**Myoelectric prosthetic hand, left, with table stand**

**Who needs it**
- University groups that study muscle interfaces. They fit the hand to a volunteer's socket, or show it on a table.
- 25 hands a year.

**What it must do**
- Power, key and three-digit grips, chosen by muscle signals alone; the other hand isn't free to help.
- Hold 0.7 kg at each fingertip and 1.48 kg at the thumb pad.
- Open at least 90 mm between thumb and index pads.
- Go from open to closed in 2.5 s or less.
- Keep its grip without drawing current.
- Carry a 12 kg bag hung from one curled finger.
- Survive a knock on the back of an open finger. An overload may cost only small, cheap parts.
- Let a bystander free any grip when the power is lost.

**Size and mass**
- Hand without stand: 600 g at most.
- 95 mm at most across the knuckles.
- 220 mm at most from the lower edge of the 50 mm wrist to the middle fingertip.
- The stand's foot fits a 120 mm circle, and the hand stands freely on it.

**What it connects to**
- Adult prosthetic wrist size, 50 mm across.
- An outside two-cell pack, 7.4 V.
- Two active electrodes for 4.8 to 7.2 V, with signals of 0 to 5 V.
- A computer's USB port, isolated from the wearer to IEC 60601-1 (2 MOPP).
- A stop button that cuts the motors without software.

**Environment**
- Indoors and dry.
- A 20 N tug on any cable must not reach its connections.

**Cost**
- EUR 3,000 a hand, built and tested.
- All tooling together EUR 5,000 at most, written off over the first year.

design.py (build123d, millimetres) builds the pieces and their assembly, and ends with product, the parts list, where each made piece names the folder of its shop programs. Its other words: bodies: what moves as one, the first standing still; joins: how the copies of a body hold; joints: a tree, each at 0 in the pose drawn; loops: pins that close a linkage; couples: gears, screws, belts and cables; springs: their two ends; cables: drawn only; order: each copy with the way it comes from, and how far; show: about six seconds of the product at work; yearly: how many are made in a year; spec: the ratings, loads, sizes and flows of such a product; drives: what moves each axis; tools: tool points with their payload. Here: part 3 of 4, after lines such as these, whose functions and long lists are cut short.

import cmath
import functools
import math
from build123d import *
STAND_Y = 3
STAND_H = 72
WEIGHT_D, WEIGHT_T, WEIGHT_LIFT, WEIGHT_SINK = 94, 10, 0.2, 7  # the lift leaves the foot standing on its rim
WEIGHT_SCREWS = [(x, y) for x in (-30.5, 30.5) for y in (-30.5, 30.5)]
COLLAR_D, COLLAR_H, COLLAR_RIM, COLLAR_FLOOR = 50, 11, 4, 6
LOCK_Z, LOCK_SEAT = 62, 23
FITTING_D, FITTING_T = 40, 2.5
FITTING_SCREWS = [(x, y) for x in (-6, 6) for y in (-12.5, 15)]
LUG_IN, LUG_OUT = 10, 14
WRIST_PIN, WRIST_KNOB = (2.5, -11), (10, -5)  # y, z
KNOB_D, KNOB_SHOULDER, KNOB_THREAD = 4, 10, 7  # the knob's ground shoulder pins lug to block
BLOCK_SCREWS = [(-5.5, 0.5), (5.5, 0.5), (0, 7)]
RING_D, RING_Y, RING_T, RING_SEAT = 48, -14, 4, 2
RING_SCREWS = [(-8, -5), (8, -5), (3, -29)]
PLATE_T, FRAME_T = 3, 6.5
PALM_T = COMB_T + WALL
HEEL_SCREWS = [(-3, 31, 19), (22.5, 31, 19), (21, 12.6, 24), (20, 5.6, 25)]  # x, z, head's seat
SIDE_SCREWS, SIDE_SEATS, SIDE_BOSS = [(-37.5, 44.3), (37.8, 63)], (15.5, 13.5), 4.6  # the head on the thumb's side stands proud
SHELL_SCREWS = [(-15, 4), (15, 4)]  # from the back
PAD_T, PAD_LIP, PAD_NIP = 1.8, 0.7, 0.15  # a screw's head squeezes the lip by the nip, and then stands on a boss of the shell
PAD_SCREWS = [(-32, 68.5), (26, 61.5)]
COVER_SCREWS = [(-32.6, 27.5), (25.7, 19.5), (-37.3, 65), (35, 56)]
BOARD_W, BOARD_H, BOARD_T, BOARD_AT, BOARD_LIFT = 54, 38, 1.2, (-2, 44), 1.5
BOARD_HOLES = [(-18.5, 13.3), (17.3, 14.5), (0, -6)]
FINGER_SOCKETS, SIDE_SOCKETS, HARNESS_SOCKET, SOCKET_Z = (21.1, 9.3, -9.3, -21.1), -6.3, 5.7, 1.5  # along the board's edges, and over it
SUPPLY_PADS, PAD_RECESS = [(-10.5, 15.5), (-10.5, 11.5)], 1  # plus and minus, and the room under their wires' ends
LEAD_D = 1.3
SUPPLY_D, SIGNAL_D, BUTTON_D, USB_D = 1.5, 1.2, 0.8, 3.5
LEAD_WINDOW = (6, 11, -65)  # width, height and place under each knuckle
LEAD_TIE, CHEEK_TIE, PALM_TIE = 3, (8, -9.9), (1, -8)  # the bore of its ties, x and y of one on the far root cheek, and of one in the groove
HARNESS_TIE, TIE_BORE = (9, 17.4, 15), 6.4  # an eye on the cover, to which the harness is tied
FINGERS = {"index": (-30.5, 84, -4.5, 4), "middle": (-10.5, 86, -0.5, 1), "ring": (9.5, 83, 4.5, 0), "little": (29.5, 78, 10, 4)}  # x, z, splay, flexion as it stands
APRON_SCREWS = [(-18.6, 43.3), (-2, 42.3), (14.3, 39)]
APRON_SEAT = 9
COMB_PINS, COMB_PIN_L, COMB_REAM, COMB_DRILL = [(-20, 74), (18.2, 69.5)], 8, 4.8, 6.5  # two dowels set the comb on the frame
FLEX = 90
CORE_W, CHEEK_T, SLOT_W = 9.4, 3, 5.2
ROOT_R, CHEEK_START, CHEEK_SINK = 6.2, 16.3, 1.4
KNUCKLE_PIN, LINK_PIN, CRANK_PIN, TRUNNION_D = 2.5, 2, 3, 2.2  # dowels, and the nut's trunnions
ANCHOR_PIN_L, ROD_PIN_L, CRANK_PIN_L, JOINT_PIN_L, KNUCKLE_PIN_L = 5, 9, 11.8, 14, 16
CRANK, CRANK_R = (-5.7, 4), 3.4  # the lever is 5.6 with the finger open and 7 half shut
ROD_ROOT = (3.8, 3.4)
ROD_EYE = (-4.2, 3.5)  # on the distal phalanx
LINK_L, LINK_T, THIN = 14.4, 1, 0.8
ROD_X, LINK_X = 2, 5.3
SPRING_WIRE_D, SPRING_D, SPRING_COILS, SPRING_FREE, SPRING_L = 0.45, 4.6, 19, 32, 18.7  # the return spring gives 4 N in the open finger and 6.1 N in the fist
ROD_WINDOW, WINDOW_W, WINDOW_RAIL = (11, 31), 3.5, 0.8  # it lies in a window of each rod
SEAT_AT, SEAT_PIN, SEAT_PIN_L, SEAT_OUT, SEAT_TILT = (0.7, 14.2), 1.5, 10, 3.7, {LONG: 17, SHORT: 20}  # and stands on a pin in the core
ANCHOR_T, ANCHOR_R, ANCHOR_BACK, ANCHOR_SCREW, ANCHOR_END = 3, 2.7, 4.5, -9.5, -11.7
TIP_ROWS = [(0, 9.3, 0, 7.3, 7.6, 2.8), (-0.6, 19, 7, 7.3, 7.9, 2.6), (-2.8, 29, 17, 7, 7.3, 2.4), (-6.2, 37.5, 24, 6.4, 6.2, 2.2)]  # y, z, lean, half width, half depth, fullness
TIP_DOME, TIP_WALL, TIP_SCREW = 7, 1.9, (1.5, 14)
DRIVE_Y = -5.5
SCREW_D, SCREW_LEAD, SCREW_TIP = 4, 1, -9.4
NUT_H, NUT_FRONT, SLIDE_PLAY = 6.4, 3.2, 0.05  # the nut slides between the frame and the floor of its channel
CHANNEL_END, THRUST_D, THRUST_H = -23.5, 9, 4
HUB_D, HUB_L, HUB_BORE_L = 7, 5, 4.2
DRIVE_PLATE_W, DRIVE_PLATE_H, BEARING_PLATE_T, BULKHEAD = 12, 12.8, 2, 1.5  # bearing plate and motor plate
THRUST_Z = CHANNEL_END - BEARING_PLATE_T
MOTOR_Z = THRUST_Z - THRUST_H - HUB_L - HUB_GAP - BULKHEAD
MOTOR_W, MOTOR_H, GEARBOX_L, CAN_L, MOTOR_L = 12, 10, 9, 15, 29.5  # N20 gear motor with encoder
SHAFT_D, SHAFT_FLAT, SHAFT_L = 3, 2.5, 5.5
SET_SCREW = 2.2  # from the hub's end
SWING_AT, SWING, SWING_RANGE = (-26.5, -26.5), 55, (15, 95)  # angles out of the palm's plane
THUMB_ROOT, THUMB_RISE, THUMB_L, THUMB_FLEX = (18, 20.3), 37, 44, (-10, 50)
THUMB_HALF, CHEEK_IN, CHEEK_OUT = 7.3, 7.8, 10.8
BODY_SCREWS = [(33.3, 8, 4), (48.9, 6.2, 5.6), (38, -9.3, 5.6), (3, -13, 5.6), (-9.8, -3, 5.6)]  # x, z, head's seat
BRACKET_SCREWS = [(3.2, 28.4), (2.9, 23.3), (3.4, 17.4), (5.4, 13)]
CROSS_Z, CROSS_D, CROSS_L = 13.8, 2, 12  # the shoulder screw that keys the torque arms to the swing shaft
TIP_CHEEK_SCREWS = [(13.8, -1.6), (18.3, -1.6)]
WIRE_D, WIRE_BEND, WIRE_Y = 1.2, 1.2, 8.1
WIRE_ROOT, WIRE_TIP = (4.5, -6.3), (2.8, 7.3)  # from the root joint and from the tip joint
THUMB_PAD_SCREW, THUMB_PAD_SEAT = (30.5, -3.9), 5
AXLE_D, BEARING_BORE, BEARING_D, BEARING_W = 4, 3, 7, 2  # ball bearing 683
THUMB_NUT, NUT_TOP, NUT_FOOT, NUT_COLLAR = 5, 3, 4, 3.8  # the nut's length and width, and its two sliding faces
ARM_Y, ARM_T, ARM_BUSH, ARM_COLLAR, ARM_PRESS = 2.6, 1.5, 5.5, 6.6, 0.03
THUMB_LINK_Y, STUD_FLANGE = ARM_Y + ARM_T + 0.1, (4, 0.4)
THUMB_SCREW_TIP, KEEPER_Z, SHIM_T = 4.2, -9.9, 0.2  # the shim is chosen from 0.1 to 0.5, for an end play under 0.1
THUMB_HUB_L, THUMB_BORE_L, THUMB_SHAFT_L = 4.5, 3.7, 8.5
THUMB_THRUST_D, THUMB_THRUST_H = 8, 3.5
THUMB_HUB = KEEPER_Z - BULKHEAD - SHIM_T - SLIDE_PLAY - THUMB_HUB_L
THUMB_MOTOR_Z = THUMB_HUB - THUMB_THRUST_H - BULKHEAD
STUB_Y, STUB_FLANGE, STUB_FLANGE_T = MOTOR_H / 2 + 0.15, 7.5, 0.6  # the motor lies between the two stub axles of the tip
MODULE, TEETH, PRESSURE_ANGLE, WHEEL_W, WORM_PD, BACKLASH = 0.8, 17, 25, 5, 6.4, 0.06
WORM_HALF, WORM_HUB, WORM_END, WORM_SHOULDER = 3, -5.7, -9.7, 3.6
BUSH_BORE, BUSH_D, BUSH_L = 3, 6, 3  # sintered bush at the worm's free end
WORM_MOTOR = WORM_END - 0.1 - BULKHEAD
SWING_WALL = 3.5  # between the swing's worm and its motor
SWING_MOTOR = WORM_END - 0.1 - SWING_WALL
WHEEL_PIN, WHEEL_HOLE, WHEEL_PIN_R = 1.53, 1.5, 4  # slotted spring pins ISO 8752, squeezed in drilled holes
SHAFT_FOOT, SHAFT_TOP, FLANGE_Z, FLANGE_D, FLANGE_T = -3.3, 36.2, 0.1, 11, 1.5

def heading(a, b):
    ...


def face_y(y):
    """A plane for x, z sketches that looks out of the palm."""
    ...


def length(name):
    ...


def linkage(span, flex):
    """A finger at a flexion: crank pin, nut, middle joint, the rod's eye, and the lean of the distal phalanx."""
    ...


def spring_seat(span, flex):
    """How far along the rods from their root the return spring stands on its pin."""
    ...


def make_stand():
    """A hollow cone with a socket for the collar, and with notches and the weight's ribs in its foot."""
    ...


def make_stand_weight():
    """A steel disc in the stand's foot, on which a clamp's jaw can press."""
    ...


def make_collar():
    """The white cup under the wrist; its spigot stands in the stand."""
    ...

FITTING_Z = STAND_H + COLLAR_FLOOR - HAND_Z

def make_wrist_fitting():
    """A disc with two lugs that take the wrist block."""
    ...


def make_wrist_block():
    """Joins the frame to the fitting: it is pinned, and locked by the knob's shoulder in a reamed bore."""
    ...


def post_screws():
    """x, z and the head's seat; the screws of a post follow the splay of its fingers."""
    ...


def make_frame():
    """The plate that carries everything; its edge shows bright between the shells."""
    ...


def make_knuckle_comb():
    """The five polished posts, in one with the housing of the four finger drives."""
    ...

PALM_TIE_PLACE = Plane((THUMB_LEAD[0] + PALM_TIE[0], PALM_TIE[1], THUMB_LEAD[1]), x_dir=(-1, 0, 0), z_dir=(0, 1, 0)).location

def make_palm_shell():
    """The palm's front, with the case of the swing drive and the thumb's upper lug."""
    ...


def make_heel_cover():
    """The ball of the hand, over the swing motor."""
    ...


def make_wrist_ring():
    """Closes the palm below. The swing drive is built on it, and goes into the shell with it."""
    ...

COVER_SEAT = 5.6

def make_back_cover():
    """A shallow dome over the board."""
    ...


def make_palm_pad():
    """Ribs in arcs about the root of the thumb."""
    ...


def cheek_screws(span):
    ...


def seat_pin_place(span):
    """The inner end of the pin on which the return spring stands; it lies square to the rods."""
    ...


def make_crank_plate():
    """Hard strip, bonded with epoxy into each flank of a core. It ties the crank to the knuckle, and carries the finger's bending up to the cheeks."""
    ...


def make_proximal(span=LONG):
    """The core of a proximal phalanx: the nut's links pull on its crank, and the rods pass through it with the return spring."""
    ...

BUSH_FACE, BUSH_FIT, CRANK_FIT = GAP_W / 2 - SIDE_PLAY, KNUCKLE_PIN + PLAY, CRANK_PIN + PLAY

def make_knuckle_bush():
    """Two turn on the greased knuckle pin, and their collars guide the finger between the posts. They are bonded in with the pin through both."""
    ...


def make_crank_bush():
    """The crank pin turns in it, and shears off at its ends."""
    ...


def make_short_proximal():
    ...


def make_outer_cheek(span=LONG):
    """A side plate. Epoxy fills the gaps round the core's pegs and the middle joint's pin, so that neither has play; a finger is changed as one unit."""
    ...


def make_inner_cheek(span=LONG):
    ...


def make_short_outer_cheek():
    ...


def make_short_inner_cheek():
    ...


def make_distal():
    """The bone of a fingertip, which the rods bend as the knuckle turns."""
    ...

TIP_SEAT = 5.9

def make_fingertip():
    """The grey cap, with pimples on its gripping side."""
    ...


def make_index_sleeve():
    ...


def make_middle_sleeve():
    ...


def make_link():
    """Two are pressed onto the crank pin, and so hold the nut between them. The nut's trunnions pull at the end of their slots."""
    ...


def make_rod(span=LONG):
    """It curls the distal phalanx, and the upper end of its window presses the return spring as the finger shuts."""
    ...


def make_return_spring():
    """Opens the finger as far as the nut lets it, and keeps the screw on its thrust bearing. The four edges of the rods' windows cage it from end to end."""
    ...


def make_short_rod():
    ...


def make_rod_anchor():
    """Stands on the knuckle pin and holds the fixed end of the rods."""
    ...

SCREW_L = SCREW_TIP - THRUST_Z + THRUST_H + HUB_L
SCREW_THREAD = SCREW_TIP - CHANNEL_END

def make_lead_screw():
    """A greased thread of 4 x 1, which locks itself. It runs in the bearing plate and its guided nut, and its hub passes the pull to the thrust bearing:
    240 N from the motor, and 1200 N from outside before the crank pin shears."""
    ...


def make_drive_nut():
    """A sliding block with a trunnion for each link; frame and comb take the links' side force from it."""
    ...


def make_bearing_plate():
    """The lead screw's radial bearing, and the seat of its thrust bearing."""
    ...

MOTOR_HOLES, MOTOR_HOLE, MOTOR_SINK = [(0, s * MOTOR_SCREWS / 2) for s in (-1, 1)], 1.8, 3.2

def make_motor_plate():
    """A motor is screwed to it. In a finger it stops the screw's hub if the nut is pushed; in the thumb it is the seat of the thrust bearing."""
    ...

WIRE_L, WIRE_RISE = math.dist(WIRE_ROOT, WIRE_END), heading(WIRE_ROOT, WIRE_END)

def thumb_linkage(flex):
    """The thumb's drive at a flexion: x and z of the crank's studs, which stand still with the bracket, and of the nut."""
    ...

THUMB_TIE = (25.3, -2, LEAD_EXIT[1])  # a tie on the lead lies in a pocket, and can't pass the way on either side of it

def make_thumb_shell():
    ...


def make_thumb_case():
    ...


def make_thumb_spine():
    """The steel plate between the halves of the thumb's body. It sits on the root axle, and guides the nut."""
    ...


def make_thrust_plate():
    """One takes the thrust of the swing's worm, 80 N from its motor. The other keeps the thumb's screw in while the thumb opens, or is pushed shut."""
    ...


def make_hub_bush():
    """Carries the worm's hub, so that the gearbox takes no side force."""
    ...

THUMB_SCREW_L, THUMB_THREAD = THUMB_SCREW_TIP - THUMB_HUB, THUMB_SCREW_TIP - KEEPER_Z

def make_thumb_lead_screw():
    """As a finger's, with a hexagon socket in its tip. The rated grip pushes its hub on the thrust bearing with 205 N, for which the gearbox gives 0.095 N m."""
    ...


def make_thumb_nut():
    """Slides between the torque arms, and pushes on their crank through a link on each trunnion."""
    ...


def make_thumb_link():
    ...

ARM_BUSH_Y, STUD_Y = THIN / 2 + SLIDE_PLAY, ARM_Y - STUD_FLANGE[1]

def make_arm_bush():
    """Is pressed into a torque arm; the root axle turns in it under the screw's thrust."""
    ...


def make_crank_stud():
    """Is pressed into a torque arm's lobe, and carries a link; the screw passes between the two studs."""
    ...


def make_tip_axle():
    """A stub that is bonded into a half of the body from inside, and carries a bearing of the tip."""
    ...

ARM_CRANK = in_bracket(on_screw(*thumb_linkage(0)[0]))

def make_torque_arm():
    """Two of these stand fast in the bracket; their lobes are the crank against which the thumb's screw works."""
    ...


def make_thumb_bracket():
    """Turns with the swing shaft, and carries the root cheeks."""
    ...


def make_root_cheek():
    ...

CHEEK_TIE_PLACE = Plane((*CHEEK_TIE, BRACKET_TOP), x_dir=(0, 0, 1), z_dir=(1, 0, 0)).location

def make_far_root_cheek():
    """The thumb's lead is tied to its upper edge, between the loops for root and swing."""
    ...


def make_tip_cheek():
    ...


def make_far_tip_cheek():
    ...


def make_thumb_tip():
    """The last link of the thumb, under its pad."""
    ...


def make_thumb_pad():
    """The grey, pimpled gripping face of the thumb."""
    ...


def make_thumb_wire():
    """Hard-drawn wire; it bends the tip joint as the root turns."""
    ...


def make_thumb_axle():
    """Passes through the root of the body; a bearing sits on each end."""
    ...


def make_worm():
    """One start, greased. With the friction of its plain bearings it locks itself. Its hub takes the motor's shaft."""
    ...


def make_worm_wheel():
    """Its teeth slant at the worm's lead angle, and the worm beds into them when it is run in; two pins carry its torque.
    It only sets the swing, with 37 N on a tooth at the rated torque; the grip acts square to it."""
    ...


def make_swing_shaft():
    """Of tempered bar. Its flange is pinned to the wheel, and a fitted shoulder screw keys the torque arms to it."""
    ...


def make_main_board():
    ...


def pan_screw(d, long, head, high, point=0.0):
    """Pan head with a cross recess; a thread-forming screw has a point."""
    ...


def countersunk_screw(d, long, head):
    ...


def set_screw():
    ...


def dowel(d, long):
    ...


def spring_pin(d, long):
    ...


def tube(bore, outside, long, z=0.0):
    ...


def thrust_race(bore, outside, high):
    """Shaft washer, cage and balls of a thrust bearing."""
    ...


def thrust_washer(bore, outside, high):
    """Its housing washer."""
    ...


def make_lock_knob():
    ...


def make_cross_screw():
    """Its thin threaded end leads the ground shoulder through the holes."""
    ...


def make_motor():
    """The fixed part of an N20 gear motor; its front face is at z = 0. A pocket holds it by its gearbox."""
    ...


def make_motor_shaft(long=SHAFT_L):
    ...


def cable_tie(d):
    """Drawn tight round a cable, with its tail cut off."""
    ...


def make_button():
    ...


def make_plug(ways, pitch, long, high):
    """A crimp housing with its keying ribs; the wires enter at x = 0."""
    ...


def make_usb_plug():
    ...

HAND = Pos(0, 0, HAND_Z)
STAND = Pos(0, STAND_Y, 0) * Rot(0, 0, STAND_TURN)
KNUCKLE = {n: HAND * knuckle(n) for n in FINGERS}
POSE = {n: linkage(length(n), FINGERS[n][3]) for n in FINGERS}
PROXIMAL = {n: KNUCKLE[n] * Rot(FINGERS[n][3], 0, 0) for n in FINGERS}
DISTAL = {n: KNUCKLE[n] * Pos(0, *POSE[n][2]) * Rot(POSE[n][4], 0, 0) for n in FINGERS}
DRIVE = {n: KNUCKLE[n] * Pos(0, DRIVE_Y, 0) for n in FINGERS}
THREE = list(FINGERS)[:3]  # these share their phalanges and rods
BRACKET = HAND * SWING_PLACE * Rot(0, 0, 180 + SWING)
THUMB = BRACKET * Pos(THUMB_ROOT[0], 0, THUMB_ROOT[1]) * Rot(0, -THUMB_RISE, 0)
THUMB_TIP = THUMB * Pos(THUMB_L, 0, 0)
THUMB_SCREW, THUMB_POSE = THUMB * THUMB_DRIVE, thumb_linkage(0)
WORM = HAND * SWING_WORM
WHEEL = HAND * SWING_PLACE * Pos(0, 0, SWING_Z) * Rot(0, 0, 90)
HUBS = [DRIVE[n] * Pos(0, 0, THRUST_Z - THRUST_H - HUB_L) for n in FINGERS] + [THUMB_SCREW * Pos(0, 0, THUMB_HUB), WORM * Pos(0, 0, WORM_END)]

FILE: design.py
MOTORS = [DRIVE[n] * Pos(0, 0, MOTOR_Z) for n in FINGERS] + [THUMB_SCREW * Pos(0, 0, THUMB_MOTOR_Z), WORM * Pos(0, 0, SWING_MOTOR)]
MOTOR_PLATES = MOTORS[:4] + [MOTORS[4] * Rot(0, 0, 90)]
RODS = {n: KNUCKLE[n] * Pos(0, *ROD_ROOT) * Rot(heading(ROD_ROOT, POSE[n][3]) - 90, 0, 0) for n in FINGERS}
SPRING_ENDS = {n: (spring_seat(length(n), FINGERS[n][3]), ROD_WINDOW[1]) for n in FINGERS}
THUMB_BEARINGS = [p * Rot(-90 * s, 0, 0) * Pos(0, 0, CHEEK_IN) for p in (THUMB, THUMB_TIP) for s in (1, -1)]
LEAD_TIES = [BRACKET * CHEEK_TIE_PLACE, HAND * PALM_TIE_PLACE]
BOARD = HAND * Plane((BOARD_AT[0], PLATE_T + BOARD_LIFT, BOARD_AT[1]), x_dir=(-1, 0, 0), z_dir=(0, 1, 0)).location
CABLE_TIE = HAND * Plane((BOARD_AT[0], 9.5, 18.8), x_dir=(1, 0, 0), z_dir=(0, 0.55, -0.85)).location  # ties behind the cover take any pull on the cables
SHRINK = Pos(13.5, 83, 3) * Rot(0, 0, 74)
SHRINK_L = 30
PLUGS = [Pos(58, 127, 0) * Rot(0, 0, 15), Pos(29, 151, 0) * Rot(0, 0, 60), Pos(62, 106, 0) * Rot(0, 0, -125)]
BUTTONS = [Pos(-13, 91, 0) * Rot(0, 0, 40), Pos(6, 100, 0) * Rot(0, 0, -5)]
USB = Pos(112, -12, 0) * Rot(0, 0, -20)  # the far end of the black cable


def across(place, point, thick, x=0.0, angle=0.0):
    """A pin or plate that lies across a finger, its middle at x."""
    return place * Plane.YZ.location * Pos(*point, x - thick / 2) * Rot(0, 0, angle)


def outward(place, point, y):
    """A pair of pieces that stand on either side of the thumb, at x and z, with their z away from its middle."""
    return [place * Pos(point[0], s * y, point[1]) * Rot(-90 * s, 0, 0) for s in (1, -1)]


def head(place, point, way):
    """A screw whose head looks that way."""
    return place * Plane(point, z_dir=way).location


def at(place, *point):
    return [round(v, 3) for v in (place * Pos(*point)).position]


def way(place, *direction):
    return [round(v, 5) for v in ((place * Pos(*direction)).position - place.position).normalized()]


FRONT, BACK, UP, DOWN = (0, -1, 0), (0, 1, 0), (0, 0, 1), (0, 0, -1)

if __name__ == "__main__":
    proximal, outer_cheek, inner_cheek, distal, fingertip = make_proximal(), make_outer_cheek(), make_inner_cheek(), make_distal(), make_fingertip()

    rod, short_rod, link, anchor, nut, lead_screw = make_rod(), make_short_rod(), make_link(), make_rod_anchor(), make_drive_nut(), make_lead_screw()
    knuckle_bush, crank_bush, crank_plate, spring = make_knuckle_bush(), make_crank_bush(), make_crank_plate(), make_return_spring()
    arm, arm_bush, stud, thumb_link, wire, tip_axle = make_torque_arm(), make_arm_bush(), make_crank_stud(), make_thumb_link(), make_thumb_wire(), make_tip_axle()
    motor, motor_shaft, grub, button = make_motor(), make_motor_shaft(), set_screw(), make_button()
    bearing_plate, motor_plate, thrust_plate = make_bearing_plate(), make_motor_plate(), make_thrust_plate()
    finger_thrust, thumb_thrust = (SCREW_D, THRUST_D, THRUST_H), (SHAFT_D, THUMB_THRUST_D, THUMB_THRUST_H)
    m2 = {long: pan_screw(2, long, 4, 1.6) for long in (4, 5, 12, 16, 18)}
    small = {long: pan_screw(1.7, long, 3.2, 1.41, 1.36) for long in (5, 6, 9.5)}
    tapping = {long: pan_screw(2.2, long, 4.2, 1.83, 1.76) for long in (6.5, 9.5)}
    m16, m3, sunk, electrode_plug = pan_screw(1.6, 6, 3.2, 1.3), pan_screw(3, 8, 5.6, 2.4), countersunk_screw(3, 8, 6.7), make_plug(3, 2, 7, 4.5)
    assembly = Compound(children=[
        STAND * make_stand(),  # Stand-1
        STAND * Pos(0, 0, WEIGHT_LIFT) * make_stand_weight(),  # Stand weight-1
        *[head(STAND, (x, y, WEIGHT_LIFT + WEIGHT_SINK), DOWN) * pan_screw(2.9, 9.5, 5.6, 2.4, 2.3) for x, y in WEIGHT_SCREWS],  # Weight screw
        Pos(0, STAND_Y, STAND_H) * make_collar(),  # Collar-1
        head(STAND, (LOCK_SEAT, 0, LOCK_Z), (1, 0, 0)) * pan_screw(2.9, 9.5, 5.6, 2.4, 2.3),  # Collar screw-1
        *[Pos(x, y, STAND_H + COLLAR_FLOOR) * tube(3, 4, 5, -5) for x, y in FITTING_SCREWS],  # Insert
        HAND * make_wrist_fitting(),  # Wrist fitting-1
        *[HAND * Pos(x, y, FITTING_Z + FITTING_T) * m3 for x, y in FITTING_SCREWS],  # Fitting screw
        HAND * make_wrist_block(),  # Wrist block-1
        across(HAND, WRIST_PIN, 2 * LUG_OUT - 2) * dowel(3, 2 * LUG_OUT - 2),  # Wrist pin-1
        head(HAND, (LUG_OUT, *WRIST_KNOB), (1, 0, 0)) * make_lock_knob(),  # Lock knob-1
        HAND * make_frame(),  # Frame-1
        *[head(HAND, (x, 0, z), FRONT) * sunk for x, z in BLOCK_SCREWS],  # Block screw
        *[head(HAND, (x, COMB_PIN_L / 2, z), FRONT) * dowel(LINK_PIN, COMB_PIN_L) for x, z in COMB_PINS],  # Comb pin
        HAND * make_knuckle_comb(),  # Knuckle comb-1
        *[head(HAND, (x, -seat, z), FRONT) * m2[16] for x, z, seat in post_screws()[:5]],  # Post screw
        *[head(HAND, (x, -seat, z), FRONT) * m2[12] for x, z, seat in post_screws()[5:] + [(*p, APRON_SEAT) for p in APRON_SCREWS]],  # Comb screw
        HAND * make_palm_shell(),  # Palm shell-1
        HAND * face_y(-SIDE_SEATS[0]).location * Pos(*SIDE_SCREWS[0]) * m2[18],  # Long side screw-1
        HAND * face_y(-SIDE_SEATS[1]).location * Pos(*SIDE_SCREWS[1]) * m2[16],  # Side screw-1
        *[head(HAND, (x, PLATE_T, z), BACK) * tapping[9.5] for x, z in SHELL_SCREWS],  # Shell screw
        HAND * make_heel_cover(),  # Heel cover-1
        *[head(HAND, (x, -seat, z), FRONT) * tapping[6.5] for x, z, seat in HEEL_SCREWS],  # Heel screw
        HAND * make_wrist_ring(),  # Wrist ring-1
        *[head(HAND, (x, y, -RING_SEAT), DOWN) * tapping[9.5] for x, y in RING_SCREWS],  # Ring screw
        HAND * face_y(-PALM_T).location * make_palm_pad(),  # Palm pad-1
        *[head(HAND, (x, -PALM_T - PAD_LIP, z), FRONT) * m2[5] for x, z in PAD_SCREWS],  # Pad screw
        BOARD * make_main_board(),  # Main board-1
        *[BOARD * Pos(u, v, BOARD_T) * m2[5] for u, v in BOARD_HOLES],  # Board screw
        CABLE_TIE * cable_tie(USB_D),  # Cable tie-1
        *[BOARD * Pos(*pad, 6.6) * Rot(0, 0, 180 * k) * cable_tie(SUPPLY_D) for k, pad in enumerate(SUPPLY_PADS)],  # Wire tie
        HAND * make_back_cover(),  # Back cover-1
        *[head(HAND, (x, COVER_SEAT, z), BACK) * m2[5] for x, z in COVER_SCREWS],  # Cover screw
        HAND * Pos(*HARNESS_TIE) * cable_tie(TIE_BORE),  # Harness tie-1
        *[PROXIMAL[n] * proximal for n in THREE],  # Proximal phalanx
        *[PROXIMAL[n] * outer_cheek for n in THREE],  # Outer cheek
        *[PROXIMAL[n] * inner_cheek for n in THREE],  # Inner cheek
        PROXIMAL["little"] * make_short_proximal(),  # Short phalanx-1
        PROXIMAL["little"] * make_short_outer_cheek(),  # Short outer cheek-1
        PROXIMAL["little"] * make_short_inner_cheek(),  # Short inner cheek-1
        *[head(PROXIMAL[n], (s * (CORE_W / 2 + CHEEK_T - CHEEK_SINK), *p), (s, 0, 0)) * small[6] for n in FINGERS for s in (1, -1) for p in cheek_screws(length(n))],  # Cheek screw
        *[DISTAL[n] * distal for n in FINGERS],  # Distal phalanx
        *[DISTAL[n] * fingertip for n in FINGERS],  # Fingertip
        *[head(DISTAL[n], (TIP_SEAT, *TIP_SCREW), (1, 0, 0)) * small[5] for n in FINGERS],  # Tip screw
        PROXIMAL["index"] * make_index_sleeve(),  # Index sleeve-1
        PROXIMAL["middle"] * make_middle_sleeve(),  # Middle sleeve-1
        *[across(PROXIMAL[n], (0, 0), THIN, s * (CORE_W - THIN) / 2) * crank_plate for n in FINGERS for s in (1, -1)],  # Crank plate
        *[head(PROXIMAL[n], (s * BUSH_FACE, 0, 0), (-s, 0, 0)) * knuckle_bush for n in FINGERS for s in (1, -1)],  # Knuckle bush
        *[across(PROXIMAL[n], CRANK, CORE_W) * crank_bush for n in FINGERS],  # Crank bush
        *[PROXIMAL[n] * seat_pin_place(length(n)) * dowel(SEAT_PIN, SEAT_PIN_L) for n in FINGERS],  # Seat pin
        *[RODS[n] * Pos(0, 0, (sum(SPRING_ENDS[n]) - SPRING_L) / 2) * spring for n in FINGERS],  # Return spring
        *[across(KNUCKLE[n], (0, 0), KNUCKLE_PIN_L) * dowel(KNUCKLE_PIN, KNUCKLE_PIN_L) for n in FINGERS],  # Knuckle pin
        *[across(DISTAL[n], (0, 0), JOINT_PIN_L) * dowel(KNUCKLE_PIN, JOINT_PIN_L) for n in FINGERS],  # Joint pin
        *[across(KNUCKLE[n], (0, 0), ANCHOR_T) * anchor for n in FINGERS],  # Rod anchor
        *[head(KNUCKLE[n], (0, FRAME_T, ANCHOR_SCREW), BACK) * m16 for n in FINGERS],  # Anchor screw
        *[across(KNUCKLE[n], ROD_ROOT, ANCHOR_PIN_L) * dowel(LINK_PIN, ANCHOR_PIN_L) for n in FINGERS],  # Anchor pin
        *[across(DISTAL[n], ROD_EYE, ROD_PIN_L) * dowel(LINK_PIN, ROD_PIN_L) for n in FINGERS],  # Rod pin
        *[across(KNUCKLE[n], ROD_ROOT, THIN, x, heading(ROD_ROOT, POSE[n][3])) * rod for n in THREE for x in (ROD_X, -ROD_X)],  # Coupling rod
        *[across(KNUCKLE["little"], ROD_ROOT, THIN, x, heading(ROD_ROOT, POSE["little"][3])) * short_rod for x in (ROD_X, -ROD_X)],  # Short rod
        *[across(PROXIMAL[n], CRANK, CRANK_PIN_L) * dowel(CRANK_PIN, CRANK_PIN_L) for n in FINGERS],  # Crank pin
        *[across(KNUCKLE[n], POSE[n][0], LINK_T, x, heading(*POSE[n][:2])) * link for n in FINGERS for x in (LINK_X, -LINK_X)],  # Drive link
        *[across(KNUCKLE[n], POSE[n][1], 0) * nut for n in FINGERS],  # Drive nut
        *[p * lead_screw for p in HUBS[:4]],  # Lead screw
        *[p * Pos(0, 0, HUB_L) * thrust_race(*finger_thrust) for p in HUBS[:4]],  # Thrust race
        *[p * Pos(0, 0, HUB_L) * thrust_washer(*finger_thrust) for p in HUBS[:4]],  # Thrust washer
        *[DRIVE[n] * Pos(0, 0, THRUST_Z) * bearing_plate for n in FINGERS],  # Bearing plate
        *[p * motor_plate for p in MOTOR_PLATES],  # Motor plate
        *[p * Pos(*hole, BULKHEAD - 0.1) * countersunk_screw(1.6, 3, 3) for p in MOTOR_PLATES for hole in MOTOR_HOLES],  # Motor screw
        *[p * Rot(0, 0, 90) * motor for p in MOTORS[:4]],  # Finger motor
        *[p * motor_shaft for p in MOTORS[:4]],  # Finger motor shaft
        MOTORS[4] * motor,  # Thumb motor-1
        MOTORS[4] * make_motor_shaft(THUMB_SHAFT_L),  # Thumb motor shaft-1
        HUBS[4] * Rot(180, 0, 0) * thrust_race(*thumb_thrust),  # Thumb race-1
        HUBS[4] * Rot(180, 0, 0) * thrust_washer(*thumb_thrust),  # Thumb washer-1
        HUBS[4] * make_thumb_lead_screw(),  # Thumb lead screw-1
        THUMB_SCREW * tube(SCREW_D + 0.05, 8, SHIM_T, KEEPER_Z - BULKHEAD - SHIM_T),  # Shim-1
        THUMB_SCREW * Pos(0, 0, THUMB_POSE[1][1]) * Rot(90, 0, 0) * make_thumb_nut(),  # Thumb nut-1
        *[THUMB_SCREW * Plane.XZ.offset(y).location * Pos(*THUMB_POSE[0]) * Rot(0, 0, heading(*THUMB_POSE)) * thumb_link for y in (-THUMB_LINK_Y - LINK_T, THUMB_LINK_Y)],  # Thumb link
        *[p * thrust_plate for p in (THUMB_SCREW * Pos(0, 0, KEEPER_Z - BULKHEAD), WORM * Pos(0, 0, WORM_MOTOR))],  # Thrust plate
        WORM * Pos(0, 0, WORM_END - 0.05) * make_hub_bush(),  # Hub bush-1
        WORM * tube(BUSH_BORE, BUSH_D, BUSH_L, WORM_SHOULDER),  # Worm bush-1
        MOTORS[5] * motor,  # Swing motor-1
        MOTORS[5] * make_motor_shaft(SHAFT_L + SWING_WALL - BULKHEAD),  # Swing motor shaft-1
        *[head(p, (SHAFT_FLAT - SHAFT_D / 2 + 2, 0, SET_SCREW), (1, 0, 0)) * grub for p in HUBS],  # Set screw
        WORM * make_worm(),  # Worm-1
        WHEEL * make_worm_wheel(),  # Worm wheel-1
        *[WHEEL * Pos(x, 0, -WHEEL_W / 2 - FLANGE_T) * spring_pin(WHEEL_PIN, 6) for x in (WHEEL_PIN_R, -WHEEL_PIN_R)],  # Flange pin
        *[p * tube(BEARING_BORE, 4.3, BEARING_W) for p in THUMB_BEARINGS],  # Bearing inner
        *[p * tube(4.6, BEARING_D, BEARING_W) for p in THUMB_BEARINGS],  # Bearing outer
        BRACKET * make_swing_shaft(),  # Swing shaft-1
        BRACKET * make_thumb_bracket(),  # Thumb bracket-1
        head(BRACKET, (0, CHEEK_IN, CROSS_Z), BACK) * make_cross_screw(),  # Cross screw-1
        *[BRACKET * Plane.XZ.offset(y).location * arm for y in (-ARM_Y - ARM_T, ARM_Y)],  # Torque arm
        *[p * arm_bush for p in outward(BRACKET, THUMB_ROOT, ARM_BUSH_Y)],  # Arm bush
        *[p * stud for p in outward(BRACKET, ARM_CRANK, STUD_Y)],  # Crank stud
        BRACKET * make_root_cheek(),  # Root cheek-1
        BRACKET * make_far_root_cheek(),  # Far root cheek-1
        *[head(BRACKET, (x, s * (CHEEK_OUT - CHEEK_SINK), z), (0, s, 0)) * small[5] for s in (1, -1) for x, z in BRACKET_SCREWS],  # Bracket screw
        THUMB * make_thumb_shell(),  # Thumb shell-1
        THUMB * make_thumb_case(),  # Thumb case-1
        THUMB * Plane.XZ.offset(-THIN / 2).location * make_thumb_spine(),  # Thumb spine-1
        *[head(THUMB, (x, seat, z), BACK) * small[9.5] for x, z, seat in BODY_SCREWS],  # Thumb screw
        THUMB * Plane(THUMB_TIE, x_dir=FRONT, z_dir=(1, 0, 0)).location * cable_tie(LEAD_D),  # Thumb tie-1
        *[p * cable_tie(LEAD_TIE) for p in LEAD_TIES],  # Lead tie
        THUMB * Rot(90, 0, 0) * make_thumb_axle(),  # Thumb axle-1
        *[p * tip_axle for p in outward(THUMB_TIP, (0, 0), STUB_Y)],  # Tip axle
        *[p * Pos(0, 0, BEARING_W) * m2[4] for p in THUMB_BEARINGS],  # Axle screw
        *[THUMB * Pos(WIRE_ROOT[0], s * WIRE_Y, WIRE_ROOT[1]) * Rot(0, -WIRE_RISE, 0) * Rot(90 - 90 * s, 0, 0) * wire for s in (1, -1)],  # Thumb wire
        THUMB_TIP * make_thumb_tip(),  # Thumb tip-1
        THUMB_TIP * make_tip_cheek(),  # Tip cheek-1
        THUMB_TIP * make_far_tip_cheek(),  # Far tip cheek-1
        *[head(THUMB_TIP, (x, s * (CHEEK_OUT - CHEEK_SINK), z), (0, s, 0)) * small[5] for s in (1, -1) for x, z in TIP_CHEEK_SCREWS],  # Thumb tip screw
        THUMB_TIP * make_thumb_pad(),  # Thumb pad-1
        head(THUMB_TIP, (THUMB_PAD_SCREW[0], THUMB_PAD_SEAT, THUMB_PAD_SCREW[1]), BACK) * small[9.5],  # Thumb pad screw-1
        SHRINK * Rot(0, 90, 0) * tube(4.6, 6, SHRINK_L),  # Harness sleeve-1
        PLUGS[0] * make_plug(2, 3.96, 10, 6),  # Supply plug-1
        *[p * electrode_plug for p in PLUGS[1:]],  # Electrode plug
        BUTTONS[0] * button,  # Button-1
        BUTTONS[1] * button,  # Stop button-1
        USB * make_usb_plug(),  # USB plug-1
    ])


def copies(name, *numbers):
    return [f"{name}-{k}" for k in numbers or (1,)]


def upto(name, count):
    return copies(name, *range(1, count + 1))


def made(folder, material, finish):
    return {"folder": folder, "material": material, "finish": finish}


def thread(d, pitch, start, end, male=False):
    return {"male": male, "d": d, "pitch": pitch, "from": list(start), "to": list(end)}


def put(what, place=None, direction=None, travel=12):
    """A step of the order; the direction is given in that place's own axes."""
    step = {"put": [what] if isinstance(what, str) else what}
    return step | {"from": way(place, *direction), "travel": travel} if place else step


BLACK, GREY, SKIN, DARK_STEEL = "#151517 plastic", "#9aa3ad rubber", "#f2b78c rubber", "blackened steel"
ALUMINIUM, SHEET, TURNED, BRONZE = "aluminium 6061-T6", "stainless steel 304", "stainless steel 303", "phosphor bronze"
TEMPERED = "alloy steel 42CrMo4"
SPRING_WIRE = HARD_STRIP = "stainless spring steel 301"
FINGER_MOTOR = {"bought": "micro metal gear motor N20 high power, 6 V, 100:1, 310 rpm, stall 0.167 N m at 1.6 A, Hall encoder, shaft 5.5 long", "material": "steel"}
THUMB_MOTOR = {"bought": "micro metal gear motor N20 high power, 6 V, 100:1, 310 rpm, stall 0.167 N m at 1.6 A, Hall encoder, shaft 8.5 long", "material": "steel"}
SWING_UNIT = {"bought": "micro metal gear motor N20 high power, 6 V, 100:1, 310 rpm, stall 0.167 N m at 1.6 A, Hall encoder, shaft 7.5 long", "material": "steel"}
MOTOR_THREADS = [thread(1.6, 0.35, (y, 0, 0), (y, 0, -1.5)) for _, y in MOTOR_HOLES]
THRUST = {"bought": "miniature thrust ball bearing F4-9M, 4 x 9 x 4", "material": "steel", "finish": "steel"}
THUMB_THRUST = {"bought": "miniature thrust ball bearing F3-8M, 3 x 8 x 3.5", "material": "steel", "finish": "steel"}
BEARING = {"bought": "miniature ball bearing, open, 3 x 7 x 2", "material": "steel", "finish": "steel"}

PIECES = {
    "Stand": made("stand", "PETG", BLACK),
    "Stand weight": made("stand_weight", SHEET, "stainless steel"),
    "Collar": made("collar", "PETG", "#efece2 plastic"),
    "Wrist fitting": made("wrist_fitting", ALUMINIUM, "aluminium"),
    "Wrist block": made("wrist_block", ALUMINIUM, "aluminium"),
    "Frame": made("frame", ALUMINIUM, "polished aluminium"),
    "Knuckle comb": made("knuckle_comb", ALUMINIUM, "polished aluminium"),
    **{name: made(name.lower().replace(" ", "_"), "resin", BLACK) for name in (
        "Palm shell", "Heel cover", "Wrist ring", "Back cover", "Proximal phalanx", "Outer cheek", "Inner cheek", "Short phalanx", "Short outer cheek", "Short inner cheek", "Distal phalanx",
        "Thumb bracket", "Root cheek", "Far root cheek", "Thumb shell", "Thumb case", "Thumb tip", "Tip cheek", "Far tip cheek")},
    "Palm pad": made("palm_pad", "silicone", GREY),
    "Fingertip": made("fingertip", "silicone", GREY),
    "Thumb pad": made("thumb_pad", "silicone", GREY),
    "Index sleeve": made("index_sleeve", "silicone", SKIN),
    "Middle sleeve": made("middle_sleeve", "silicone", SKIN),
    **{name: made(name.lower().replace(" ", "_"), SHEET, "stainless steel") for name in ("Rod anchor", "Coupling rod", "Short rod", "Torque arm", "Thumb link", "Thumb spine")},
    "Drive link": made("drive_link", HARD_STRIP, "stainless steel"),
    "Crank plate": made("crank_plate", HARD_STRIP, DARK_STEEL),
    "Return spring": made("return_spring", "spring steel", "steel"),
    "Thumb wire": made("thumb_wire", SPRING_WIRE, "stainless steel"),
    "Lead screw": made("lead_screw", TURNED, "stainless steel") | {"threads": [thread(SCREW_D, SCREW_LEAD, (0, 0, SCREW_L), (0, 0, SCREW_L - SCREW_THREAD), True)]},
    "Drive nut": made("drive_nut", BRONZE, "bronze") | {"threads": [thread(SCREW_D, SCREW_LEAD, (0, NUT_H / 2, 0), (0, -NUT_H / 2, 0))]},
    "Thumb lead screw": made("thumb_lead_screw", TURNED, "stainless steel") | {"threads": [thread(SCREW_D, SCREW_LEAD, (0, 0, THUMB_SCREW_L), (0, 0, THUMB_SCREW_L - THUMB_THREAD), True)]},
    "Thumb nut": made("thumb_nut", BRONZE, "bronze") | {"threads": [thread(SCREW_D, SCREW_LEAD, (0, THUMB_NUT / 2, 0), (0, -THUMB_NUT / 2, 0))]},
    **{name: made(name.lower().replace(" ", "_"), TURNED, "stainless steel") for name in ("Worm", "Thumb axle", "Tip axle")},
    "Swing shaft": made("swing_shaft", TEMPERED, "steel"),
    **{name: made(name.lower().replace(" ", "_"), BRONZE, "bronze") for name in ("Bearing plate", "Motor plate", "Thrust plate", "Hub bush", "Knuckle bush", "Crank bush", "Arm bush", "Crank stud")},
    "Worm wheel": made("worm_wheel", BRONZE, "bronze"),
    "Main board": made("main_board", "FR4", "#1d6b3a plastic"),
    "Finger motor": FINGER_MOTOR | {"finish": "zinc steel", "grams": 9.5, "threads": MOTOR_THREADS},
    "Finger motor shaft": FINGER_MOTOR | {"finish": "steel", "grams": 1.1},
    "Thumb motor": THUMB_MOTOR | {"finish": "zinc steel", "grams": 9.5, "threads": MOTOR_THREADS},
    "Thumb motor shaft": THUMB_MOTOR | {"finish": "steel", "grams": 1.2},
    "Swing motor": SWING_UNIT | {"finish": "zinc steel", "grams": 9.5},
    "Swing motor shaft": SWING_UNIT | {"finish": "steel", "grams": 1.2},
    "Thrust race": THRUST | {"grams": 0.7},
    "Thrust washer": THRUST | {"grams": 0.5},
    "Thumb race": THUMB_THRUST | {"grams": 0.5},
    "Thumb washer": THUMB_THRUST | {"grams": 0.35},
    "Shim": {"bought": "shim ring 4 x 8 x 0.2, steel, DIN 988", "material": "steel", "finish": "steel", "grams": 0.06},
    "Bearing inner": BEARING | {"grams": 0.1},
    "Bearing outer": BEARING | {"grams": 0.25},
    "Worm bush": {"bought": "oil-filled sintered bronze bush 3 x 6 x 3", "material": "sintered bronze", "finish": "bronze", "grams": 0.4},
    "Insert": {"bought": "INSERT M3x5"},
    "Collar screw": {"bought": "TAPPING 2.9x9.5", "finish": DARK_STEEL},
    "Weight screw": {"bought": "TAPPING 2.9x9.5", "finish": DARK_STEEL},
    "Fitting screw": {"bought": "ISO7045 M3x8"},
    "Block screw": {"bought": "ISO10642 M3x8"},
    "Post screw": {"bought": "ISO7045 M2x16"},
    "Side screw": {"bought": "ISO7045 M2x16"},
    "Long side screw": {"bought": "ISO7045 M2x18"},
    "Comb screw": {"bought": "ISO7045 M2x12"},
    "Pad screw": {"bought": "ISO7045 M2x5"},
    "Cover screw": {"bought": "ISO7045 M2x5", "finish": DARK_STEEL},
    "Board screw": {"bought": "ISO7045 M2x5"},
    "Axle screw": {"bought": "ISO7045 M2x4", "finish": DARK_STEEL},
    "Anchor screw": {"bought": "ISO7045 M1.6x6"},
    "Motor screw": {"bought": "countersunk socket screw M1.6 x 3", "material": "steel", "finish": DARK_STEEL, "grams": 0.05, "threads": [thread(1.6, 0.35, (0, 0, -0.7), (0, 0, -3), True)]},
    "Set screw": {"bought": "ISO4026 M2x2"},  # set screws, motor screws, axle screws and anchor screws go in with thread locker
    "Heel screw": {"bought": "TAPPING 2.2x6.5"},
    "Shell screw": {"bought": "TAPPING 2.2x9.5"},
    "Ring screw": {"bought": "TAPPING 2.2x9.5"},
    **{name: {"bought": "TAPPING 1.7x5", "finish": DARK_STEEL} for name in ("Tip screw", "Bracket screw", "Thumb tip screw")},
    **{name: {"bought": "TAPPING 1.7x9.5", "finish": DARK_STEEL} for name in ("Thumb screw", "Thumb pad screw")},
    "Cheek screw": {"bought": "TAPPING 1.7x6", "finish": DARK_STEEL},
    "Cross screw": {"bought": "precision shoulder screw 2 x 12, M1.6, alloy steel 12.9", "material": "steel", "finish": DARK_STEEL, "grams": 0.45,
                    "threads": [thread(1.6, -0.35, (0, 0, -CROSS_L), (0, 0, -CROSS_L - 3), True)]},
    "Wrist pin": {"bought": "ISO2338 3x26"},
    "Knuckle pin": {"bought": "hardened dowel pin ISO 8734 2.5 x 16", "material": "steel", "finish": "steel", "grams": 0.6},
    "Joint pin": {"bought": "ISO2338 2.5x14"},
    "Rod pin": {"bought": "ISO2338 2x9"},  # shortened from 10
    "Comb pin": {"bought": "ISO2338 2x8"},
    "Seat pin": {"bought": "ISO2338 1.5x10"},
    "Flange pin": {"bought": "slotted spring pin ISO 8752 1.5 x 6", "material": "steel", "finish": DARK_STEEL, "grams": 0.04},
    # A finger's two shear pins, shortened from 12 and 6. Hooked at 70 degrees, where the controller stops it, a finger holds 12 kg with 790 N on the crank pin, which goes at 1200 N.
    # The anchor pin guards the printed fingertip: it goes at 330 N in the rods, which is 34 N on a straight fingertip.
    "Crank pin": {"bought": "ground dowel pin 3 x 12, PEEK with 30% carbon fibre, shear strength 85 MPa", "material": "PEEK", "finish": "black plastic", "grams": 0.12},
    "Anchor pin": {"bought": "ground PEEK dowel pin 2 x 6, shear strength 53 MPa", "material": "PEEK", "finish": "#c2ab84 plastic", "grams": 0.02},
    "Lock knob": {"bought": "shoulder screw 4 x 10, M3, with a plastic knob", "material": "steel", "finish": "#9aa3ad plastic", "grams": 1.6,
                  "threads": [thread(3, 0.5, (0, 0, -KNOB_SHOULDER), (0, 0, -KNOB_SHOULDER - KNOB_THREAD), True)]},
    **{name: {"bought": "cable tie 1.8 x 71, 80 N", "material": "PA6", "finish": "black plastic", "grams": 0.05} for name in ("Cable tie", "Wire tie", "Harness tie", "Thumb tie", "Lead tie")},
    "Harness sleeve": {"bought": "heat-shrink sleeve 6 x 30", "material": "polyolefin", "finish": "black rubber", "grams": 0.4},
    "Supply plug": {"bought": "keyed crimp plug JST VH, 2 ways, 10 A", "material": "PA6", "finish": "white plastic", "grams": 0.8},
    "Electrode plug": {"bought": "keyed crimp plug JST PH, 3 ways, 2 A", "material": "PA6", "finish": "white plastic", "grams": 0.3},
    "Button": {"bought": "push button 12 x 12 on a board with a lead, 12 V 50 mA", "material": "PA6", "finish": "#1c2233 plastic", "grams": 1.6},
    "Stop button": {"bought": "latching push switch 12 x 12, normally closed, on a board with a lead, 30 V 100 mA", "material": "PA6", "finish": "#1c2233 plastic", "grams": 1.8},
    "USB plug": {"bought": "medical USB-A to 3.3 V serial lead, isolated 5 kV in its plug (IEC 60601-1, 2 MOPP)", "material": "PVC", "finish": "black plastic", "grams": 12},
}

X, MINUS_X = (1, 0, 0), (-1, 0, 0)
bodies, joins, joints, loops, couples, springs, drives, tools, finger_steps = {"palm": ["Frame-1"]}, [], [], [], [], [], [], [], []


def hinge(name, on, moves, place, point, axis, span=None):
    return {"name": name, "type": "hinge", "on": on, "moves": moves, "at": at(place, *point), "axis": way(place, *axis)} | ({"range": span} if span else {})

for k, (n, (_, _, _, flex)) in enumerate(FINGERS.items(), 1):
    crank, nut_at, joint, eye, lean = POSE[n]
    straight, shut = linkage(length(n), 0), linkage(length(n), FLEX)
    core, outer, inner = (f"{p}-{k}" for p in ("Proximal phalanx", "Outer cheek", "Inner cheek")) if n in THREE else ("Short phalanx-1", "Short outer cheek-1", "Short inner cheek-1")
    rods = copies("Coupling rod", 2 * k - 1, 2 * k) if n in THREE else upto("Short rod", 2)
    links, screws = copies("Drive link", 2 * k - 1, 2 * k), copies("Cheek screw", *range(4 * k - 3, 4 * k + 1))
    sleeve = [f"{n.title()} sleeve-1"] if k < 3 else []
    plates = copies("Crank plate", 2 * k - 1, 2 * k)
    bonded = [*copies("Knuckle bush", 2 * k - 1, 2 * k), f"Crank bush-{k}", f"Seat pin-{k}", *plates]
    bodies |= {f"{n} proximal": [core, outer, inner, *screws, *bonded, f"Joint pin-{k}", *sleeve], f"{n} distal": [f"{p}-{k}" for p in ("Distal phalanx", "Fingertip", "Tip screw", "Rod pin")],
               f"{n} rods": [*rods, f"Return spring-{k}"], f"{n} links": [*links, f"Crank pin-{k}"], f"{n} nut": [f"Drive nut-{k}"], f"{n} spindle": [f"{p}-{k}" for p in ("Lead screw", "Finger motor shaft", "Set screw", "Thrust race")]}
    joins += [[f"Anchor pin-{k}", f"Rod anchor-{k}", "press"], [f"Rod pin-{k}", f"Distal phalanx-{k}", "press"], *([part, core, "glue"] for part in bonded),
              *([f"Crank pin-{k}", link, "press"] for link in links), *([part, cheek, "glue"] for part in (f"Joint pin-{k}", core) for cheek in (outer, inner))]
    joints += [hinge(f"{n} knuckle", "palm", f"{n} proximal", KNUCKLE[n], (0, 0, 0), X, [-flex, FLEX - flex]),
               hinge(f"{n} middle joint", f"{n} proximal", f"{n} distal", DISTAL[n], (0, 0, 0), X) | ({"flexes": sleeve[0]} if sleeve else {}),  # a pin joint, over which the sleeve bends
               hinge(f"{n} rod", "palm", f"{n} rods", KNUCKLE[n], (0, *ROD_ROOT), X),
               hinge(f"{n} link", f"{n} proximal", f"{n} links", KNUCKLE[n], (0, *crank), X),
               hinge(f"{n} nut", "palm", f"{n} nut", KNUCKLE[n], (0, *nut_at), UP) | {"type": "slide", "range": [round(shut[1][1] - nut_at[1], 2), round(straight[1][1] - nut_at[1], 2)]},
               hinge(f"{n} screw", "palm", f"{n} spindle", DRIVE[n], (0, 0, THRUST_Z), UP)]
    loops += [{"between": [f"{n} rods", f"{n} distal"], "at": at(KNUCKLE[n], 0, *eye), "axis": way(KNUCKLE[n], *X)},
              {"between": [f"{n} links", f"{n} nut"], "at": at(KNUCKLE[n], 0, *nut_at), "axis": way(KNUCKLE[n], *X)}]
    couples += [{"follows": f"{n} screw", "drive": f"{n} nut", "ratio": -360 / SCREW_LEAD, "between": [f"Lead screw-{k}", f"Drive nut-{k}"]}]
    springs += [{"copy": f"Return spring-{k}", "from": [f"{n} proximal", at(RODS[n], 0, 0, SPRING_ENDS[n][0])], "to": [f"{n} rods", at(RODS[n], 0, 0, SPRING_ENDS[n][1])]}]
    drives += [{"joint": f"{n} knuckle", "by": [f"Finger motor-{k}", f"Finger motor shaft-{k}"], "rated": 0.46, "peak": 1.23, "speed": 48}]
    tools += [{"on": f"Fingertip-{k}", "at": at(DISTAL[n], 0, *TIP_ROWS[-1][:2]), "payload_kg": 0.7}]
    rod_way = (0, ROD_ROOT[0] - eye[0], ROD_ROOT[1] - eye[1])
    finger_steps += [
        {"group": f"{n} rods", "steps": [put(f"Rod anchor-{k}"), put(f"Anchor pin-{k}", KNUCKLE[n], X), put(rods[1], KNUCKLE[n], MINUS_X),
                                         put(f"Return spring-{k}", KNUCKLE[n], X), put(rods[0], KNUCKLE[n], X)]},
        {"group": f"{n} drive", "steps": [put([f"Finger motor-{k}", f"Finger motor shaft-{k}"]), put(f"Motor plate-{k}", KNUCKLE[n], UP), put(copies("Motor screw", 2 * k - 1, 2 * k), KNUCKLE[n], UP),
                                          put(f"Lead screw-{k}", KNUCKLE[n], UP), put(f"Set screw-{k}", KNUCKLE[n], X), put([f"Thrust race-{k}", f"Thrust washer-{k}"], KNUCKLE[n], UP, 25),
                                          put(f"Bearing plate-{k}", KNUCKLE[n], UP, 20), put(f"Drive nut-{k}", KNUCKLE[n], UP)]},
        {"group": n, "steps": [put(core), put(plates[0], KNUCKLE[n], X), put(plates[1], KNUCKLE[n], MINUS_X),
                               put([bonded[0], bonded[2]], KNUCKLE[n], X), put(bonded[1], KNUCKLE[n], MINUS_X), put(f"@{n} rods", KNUCKLE[n], rod_way, 50),
                               put(bonded[3], PROXIMAL[n] * seat_pin_place(length(n)), UP), put(f"Knuckle pin-{k}", KNUCKLE[n], X, 18), put(f"Distal phalanx-{k}", PROXIMAL[n], UP, 16),
                               put([f"Rod pin-{k}", f"Joint pin-{k}", f"Crank pin-{k}"], KNUCKLE[n], X, 14), put(outer, KNUCKLE[n], X), put(screws[:2], KNUCKLE[n], X),
                               put(inner, KNUCKLE[n], MINUS_X), put(screws[2:], KNUCKLE[n], MINUS_X), put(f"Fingertip-{k}", DISTAL[n], (0, -0.25, 1), 38), put(f"Tip screw-{k}", KNUCKLE[n], X),
                               put(links[1], KNUCKLE[n], MINUS_X), put(f"@{n} drive", KNUCKLE[n], X, 16), put(links[0], KNUCKLE[n], X)]},
        put(f"@{n}", HAND, FRONT, 25), put(f"Anchor screw-{k}", HAND, BACK)]

swing_span = [a - SWING for a in SWING_RANGE]
(stud_x, stud_z), (_, nut_z) = THUMB_POSE
bodies |= {
    "thumb bracket": ["Thumb bracket-1", "Swing shaft-1", "Cross screw-1", "Root cheek-1", "Far root cheek-1", *upto("Bracket screw", 8), *upto("Torque arm", 2), *upto("Arm bush", 2),
                      *upto("Crank stud", 2), "Worm wheel-1", *upto("Flange pin", 2), *copies("Bearing outer", 1, 2), "Lead tie-1"],
    "thumb body": ["Thumb shell-1", "Thumb case-1", "Thumb spine-1", "Thrust plate-1", "Shim-1", "Thumb washer-1", "Motor plate-5", *copies("Motor screw", 9, 10), "Thumb motor-1", "Thumb tie-1",
                   *upto("Thumb screw", 5), "Thumb axle-1", *upto("Tip axle", 2), *upto("Axle screw", 4), *upto("Bearing inner", 4)],
    "thumb tip": ["Thumb tip-1", "Tip cheek-1", "Far tip cheek-1", "Thumb pad-1", "Thumb pad screw-1", *upto("Thumb tip screw", 4), *copies("Bearing outer", 3, 4)],
    "thumb wires": upto("Thumb wire", 2),
    "thumb links": upto("Thumb link", 2),
    "thumb nut": ["Thumb nut-1"],
    "thumb spindle": ["Thumb lead screw-1", "Thumb motor shaft-1", "Set screw-5", "Thumb race-1"],
    "swing worm": ["Worm-1", "Swing motor shaft-1", "Set screw-6"]}
joins += [*([f"Insert-{k}", "Collar-1", "press"] for k in range(1, 5)),  # knurled, and melted in with a hot iron
          ["Wrist pin-1", "Wrist fitting-1", "press"], *([pin, "Frame-1", "press"] for pin in upto("Comb pin", 2)),
          ["Harness tie-1", "Back cover-1", "tie"], ["Lead tie-1", "Far root cheek-1", "tie"], ["Lead tie-2", "Palm shell-1", "tie"],
          *([f"Bearing outer-{k}", cheek, "glue"] for k, cheek in enumerate(("Root cheek-1", "Far root cheek-1", "Tip cheek-1", "Far tip cheek-1"), 1)),
          ["Tip axle-1", "Thumb shell-1", "glue"], ["Tip axle-2", "Thumb case-1", "glue"],
          *([f"{part}-{k}", f"Torque arm-{k}", "press"] for k in (1, 2) for part in ("Arm bush", "Crank stud")),
          *([f"Flange pin-{k}", part, "press"] for k in (1, 2) for part in ("Worm wheel-1", "Swing shaft-1"))]
joints += [hinge("thumb swing", "palm", "thumb bracket", BRACKET, (0, 0, THUMB_ROOT[1]), UP, swing_span),
           hinge("thumb root", "thumb bracket", "thumb body", THUMB, (0, 0, 0), FRONT, list(THUMB_FLEX)),
           hinge("thumb tip joint", "thumb body", "thumb tip", THUMB_TIP, (0, 0, 0), FRONT),
           hinge("thumb wire", "thumb bracket", "thumb wires", THUMB, (WIRE_ROOT[0], 0, WIRE_ROOT[1]), FRONT),
           hinge("thumb link", "thumb bracket", "thumb links", THUMB_SCREW, (stud_x, 0, stud_z), FRONT),
           hinge("thumb nut", "thumb body", "thumb nut", THUMB_SCREW, (0, 0, nut_z), UP) | {"type": "slide", "range": [round(thumb_linkage(flex)[1][1] - nut_z, 2) for flex in THUMB_FLEX]},
           hinge("thumb screw", "thumb body", "thumb spindle", THUMB_SCREW, (0, 0, THUMB_HUB), UP),
           hinge("swing worm", "palm", "swing worm", WORM, (0, 0, 0), UP)]
loops += [{"between": ["thumb wires", "thumb tip"], "at": at(THUMB_TIP, WIRE_TIP[0], 0, WIRE_TIP[1]), "axis": way(THUMB, *FRONT)},
          {"between": ["thumb links", "thumb nut"], "at": at(THUMB_SCREW, 0, 0, nut_z), "axis": way(THUMB, *FRONT)}]
couples += [{"follows": "thumb screw", "drive": "thumb nut", "ratio": -360 / SCREW_LEAD, "between": ["Thumb lead screw-1", "Thumb nut-1"]},
            {"follows": "swing worm", "drive": "thumb swing", "ratio": -TEETH, "between": ["Worm-1", "Worm wheel-1"]}]
drives += [{"joint": "thumb root", "by": ["Thumb motor-1", "Thumb motor shaft-1"], "rated": 0.7, "peak": 1.83, "speed": 36},  # of the open thumb, reckoned as a finger's
           {"joint": "thumb swing", "by": ["Swing motor-1", "Swing motor shaft-1"], "rated": 0.25, "peak": 0.55, "speed": 109}]  # after the friction of worm and bearings, the peak at 0.92 A
tools += [{"on": "Thumb pad-1", "at": at(THUMB_TIP, 28, 0, 8), "payload_kg": 1.48}]


def arm_steps(k, side):
    return {"group": f"arm {k}", "steps": [put(f"Torque arm-{k}"), put([f"Arm bush-{k}", f"Crank stud-{k}"], THUMB, side)]}


def cheek_steps(cheek, k, screws, side):
    return [{"group": f"cheek {k}", "steps": [put(cheek), put([f"Bearing inner-{k}", f"Bearing outer-{k}"], THUMB, [-v for v in side])]},
            put(f"@cheek {k}", THUMB, side), put([f"Axle screw-{k}", *screws], THUMB, side)]


thumb_steps = [
    {"group": "thumb drive", "steps": [put(["Thumb motor-1", "Thumb motor shaft-1"]), put("Motor plate-5", THUMB_SCREW, UP), put(copies("Motor screw", 9, 10), THUMB_SCREW, UP),
                                       put(["Thumb race-1", "Thumb washer-1"], THUMB_SCREW, UP), put("Thumb lead screw-1", THUMB_SCREW, UP), put("Set screw-5", THUMB_SCREW, X),
                                       put("Shim-1", THUMB_SCREW, UP, 20), put("Thrust plate-1", THUMB_SCREW, UP, 20), put("Thumb nut-1", THUMB_SCREW, UP, 14)]},
    arm_steps(1, FRONT), arm_steps(2, BACK), {"group": "thumb shell", "steps": [put("Thumb shell-1"), put("Tip axle-1", THUMB, FRONT)]},
    put("Thumb case-1"), put(["Thumb axle-1", "Tip axle-2", "Thumb link-2", "Thumb tie-1"], THUMB, BACK, 22), put("@arm 2", THUMB, BACK, 20), put("Thumb spine-1", THUMB, BACK, 16),
    put("@thumb drive", THUMB, BACK, 20), put("@arm 1", THUMB, BACK), put("Thumb link-1", THUMB, BACK), put("@thumb shell", THUMB, BACK), put(upto("Thumb screw", 5), THUMB, BACK),
    put("Thumb bracket-1", BRACKET, MINUS_X, 14), put("Thumb wire-1", THUMB, BACK), put("Thumb wire-2", THUMB, FRONT),
    *cheek_steps("Root cheek-1", 1, copies("Bracket screw", 1, 2, 3, 4), BACK), *cheek_steps("Far root cheek-1", 2, copies("Bracket screw", 5, 6, 7, 8), FRONT),
    *cheek_steps("Tip cheek-1", 3, [], BACK), put("Thumb tip-1", THUMB, X, 18), put(copies("Thumb tip screw", 1, 2), THUMB, BACK),
    *cheek_steps("Far tip cheek-1", 4, copies("Thumb tip screw", 3, 4), FRONT), put("Thumb pad-1", THUMB, UP, 16), put("Thumb pad screw-1", THUMB, BACK)]
palm_steps = [
    {"group": "thumb", "steps": thumb_steps},
    {"group": "worm", "steps": [put(["Swing motor-1", "Swing motor shaft-1"]), put("Thrust plate-2", WORM, UP), put("Hub bush-1", WORM, UP), put("Worm-1", WORM, UP), put("Set screw-6", WORM, X),
                                put("Worm bush-1", WORM, UP)]},
    {"group": "swing drive", "steps": [put("Swing shaft-1"), put("Worm wheel-1", HAND, UP, 48), put(upto("Flange pin", 2), HAND, UP), put("@worm", WORM, MINUS_X)]},
    {"group": "wrist ring", "steps": [put("Wrist ring-1"), put("@swing drive", HAND, UP)]},
    put("Palm shell-1"), put("@thumb", BRACKET, X, 25), put("@wrist ring", HAND, DOWN, 52), put(upto("Ring screw", 3), HAND, DOWN), put("Cross screw-1", BRACKET, BACK, 18),
    put("Heel cover-1", HAND, FRONT, 25), put(upto("Heel screw", 4), HAND, FRONT), put(upto("Lead tie", 2)) | {"in_place": "tied"}]
hand_steps = [
    put("Frame-1"), put(upto("Comb pin", 2), HAND, FRONT), put("Wrist block-1", HAND, BACK, 20), put(upto("Block screw", 3), HAND, FRONT), *finger_steps,
    put("Knuckle comb-1", HAND, FRONT, 30), put([*upto("Post screw", 5), *upto("Comb screw", 8)], HAND, FRONT, 20),
    {"group": "palm", "steps": palm_steps}, put("@palm", HAND, FRONT, 30), put(["Long side screw-1", "Side screw-1"], HAND, FRONT, 20), put(upto("Shell screw", 2), HAND, BACK),
    put("Palm pad-1", HAND, FRONT, 2), put(upto("Pad screw", 2), HAND, FRONT), put("Main board-1", HAND, BACK), put(upto("Board screw", 3), HAND, BACK),
    put(["Cable tie-1", *upto("Wire tie", 2)], HAND, BACK), put("Back cover-1", HAND, BACK, 15), put(upto("Cover screw", 4), HAND, BACK), put("Harness tie-1") | {"in_place": "tied"},
    put("Index sleeve-1", DISTAL["index"], UP, 70), put("Middle sleeve-1", DISTAL["middle"], UP, 70)]


def cable(d, finish, *stops):
    """Each stop is a body, a point, and a direction if the cable doesn't just run on to the next."""
    points = [Vector(stop[1]) for stop in stops]
    runs = [b - a for a, b in zip(points, points[1:])]
    onward = [a / a.length**2 + b / b.length**2 for a, b in zip(runs[:1] + runs, runs + runs[-1:])]
    return {"d": d, "finish": finish, "through": [[stop[0], at(Pos(), *p), way(Pos(), *(stop[2] if len(stop) > 2 else on))] for stop, p, on in zip(stops, points, onward)]}


def stop(place, point, direction=None, body="palm"):
    return (body, at(place, *point), *([way(place, *direction)] if direction else []))


def lying(*points):
    return [("palm", p) for p in points]


def finger_lead(name, socket):
    """From the encoder, in a half turn through the frame, to its socket."""
    x, y, _ = mouth = at(BOARD, socket, -BOARD_H / 2, PLUG_Z)
    start = at(KNUCKLE[name], max(-2, min(2, x - at(KNUCKLE[name], 0, 0, LEAD_WINDOW[2])[0])), DRIVE_Y + 4.7, ENCODER_Z)
    turn = Vector(x - start[0], y - start[1], 0)
    upper = [("palm", (x, y, start[2]), UP)] if start[2] < mouth[2] - 1 else []
    return cable(LEAD_D, "black rubber", ("palm", start, DOWN), ("palm", Vector(start) + turn / 2 - Vector(0, 0, turn.length / 2), turn), *upper, ("palm", mouth, UP))


def harness_wire(d, finish, start, tied, lane, end):
    """Through the tie on the cover, then down behind hand and stand; tied and lane are the wire's place in the bundle."""
    return cable(d, finish, *start, stop(HAND * Pos(*HARNESS_TIE), (*tied, 0), DOWN), *lying(*[(x + lane[0], y + lane[1], z + lane[1] * (z < 20)) for x, y, z in HARNESS_WAY]), *end)


def through_sleeve(y, z):
    return [stop(SHRINK, (x, y, z), X) for x in (0, SHRINK_L)]


def from_socket(k):
    v = HARNESS_SOCKET + 1.25 * (2.5 - k)
    return [stop(BOARD, (-BOARD_W / 2, v, PLUG_Z), MINUS_X), stop(BOARD, (-BOARD_W / 2 - 4.3, v, PLUG_Z + 4.3), UP), stop(BOARD, (1 - BOARD_W / 2, v - 4, PLUG_Z + 11), (1, -1, 0))]


def from_pad(k):
    u, v = SUPPLY_PADS[k]
    return [stop(BOARD, (u, v, BOARD_T), UP), stop(BOARD, (u, v, 10), UP), stop(BOARD, (u - 6, v - 7, 15.5), (-0.8, -1, -0.1)), *lying(*SUPPLY_LOOPS[k])]


PLUG_Z, ENCODER_Z = BOARD_T + SOCKET_Z, MOTOR_Z - GEARBOX_L - CAN_L - 2
ROOT_LOOP, SWING_LOOP = (23, -20, 33), (-49, -17, 28)  # the crests of the two loops in the thumb's lead
HARNESS_WAY = [(0, 25, 94), (-13, 36, 72), (-14, 52, 38), (-8, 64, 14), (4, 72, 5)]
SUPPLY_LOOPS = [[(32.5, 13, 139), (33, 11, 129), (21, 16.5, 123)], [(30.5, 13.5, 134), (30.5, 11.5, 124), (20, 16, 119.5)]]
USB_WAY = [(-10, 20, 104), (-23, 14, 97), (-30, -2, 91), (-27.6, -20, 87), (-14.2, -28, 83), (-0.5, -31, 79), (17, -30.5, 69), (33.3, -21.5, 57), (44.8, -7.7, 44.4), (50, 10.4, 27.7), (48, 33.4, 10)]
USB_LOOP = [(56, 52), (75.3, 70.3), (95, 92), (93, 111), (77.6, 132), (61, 145), (46, 144), (36, 129)]
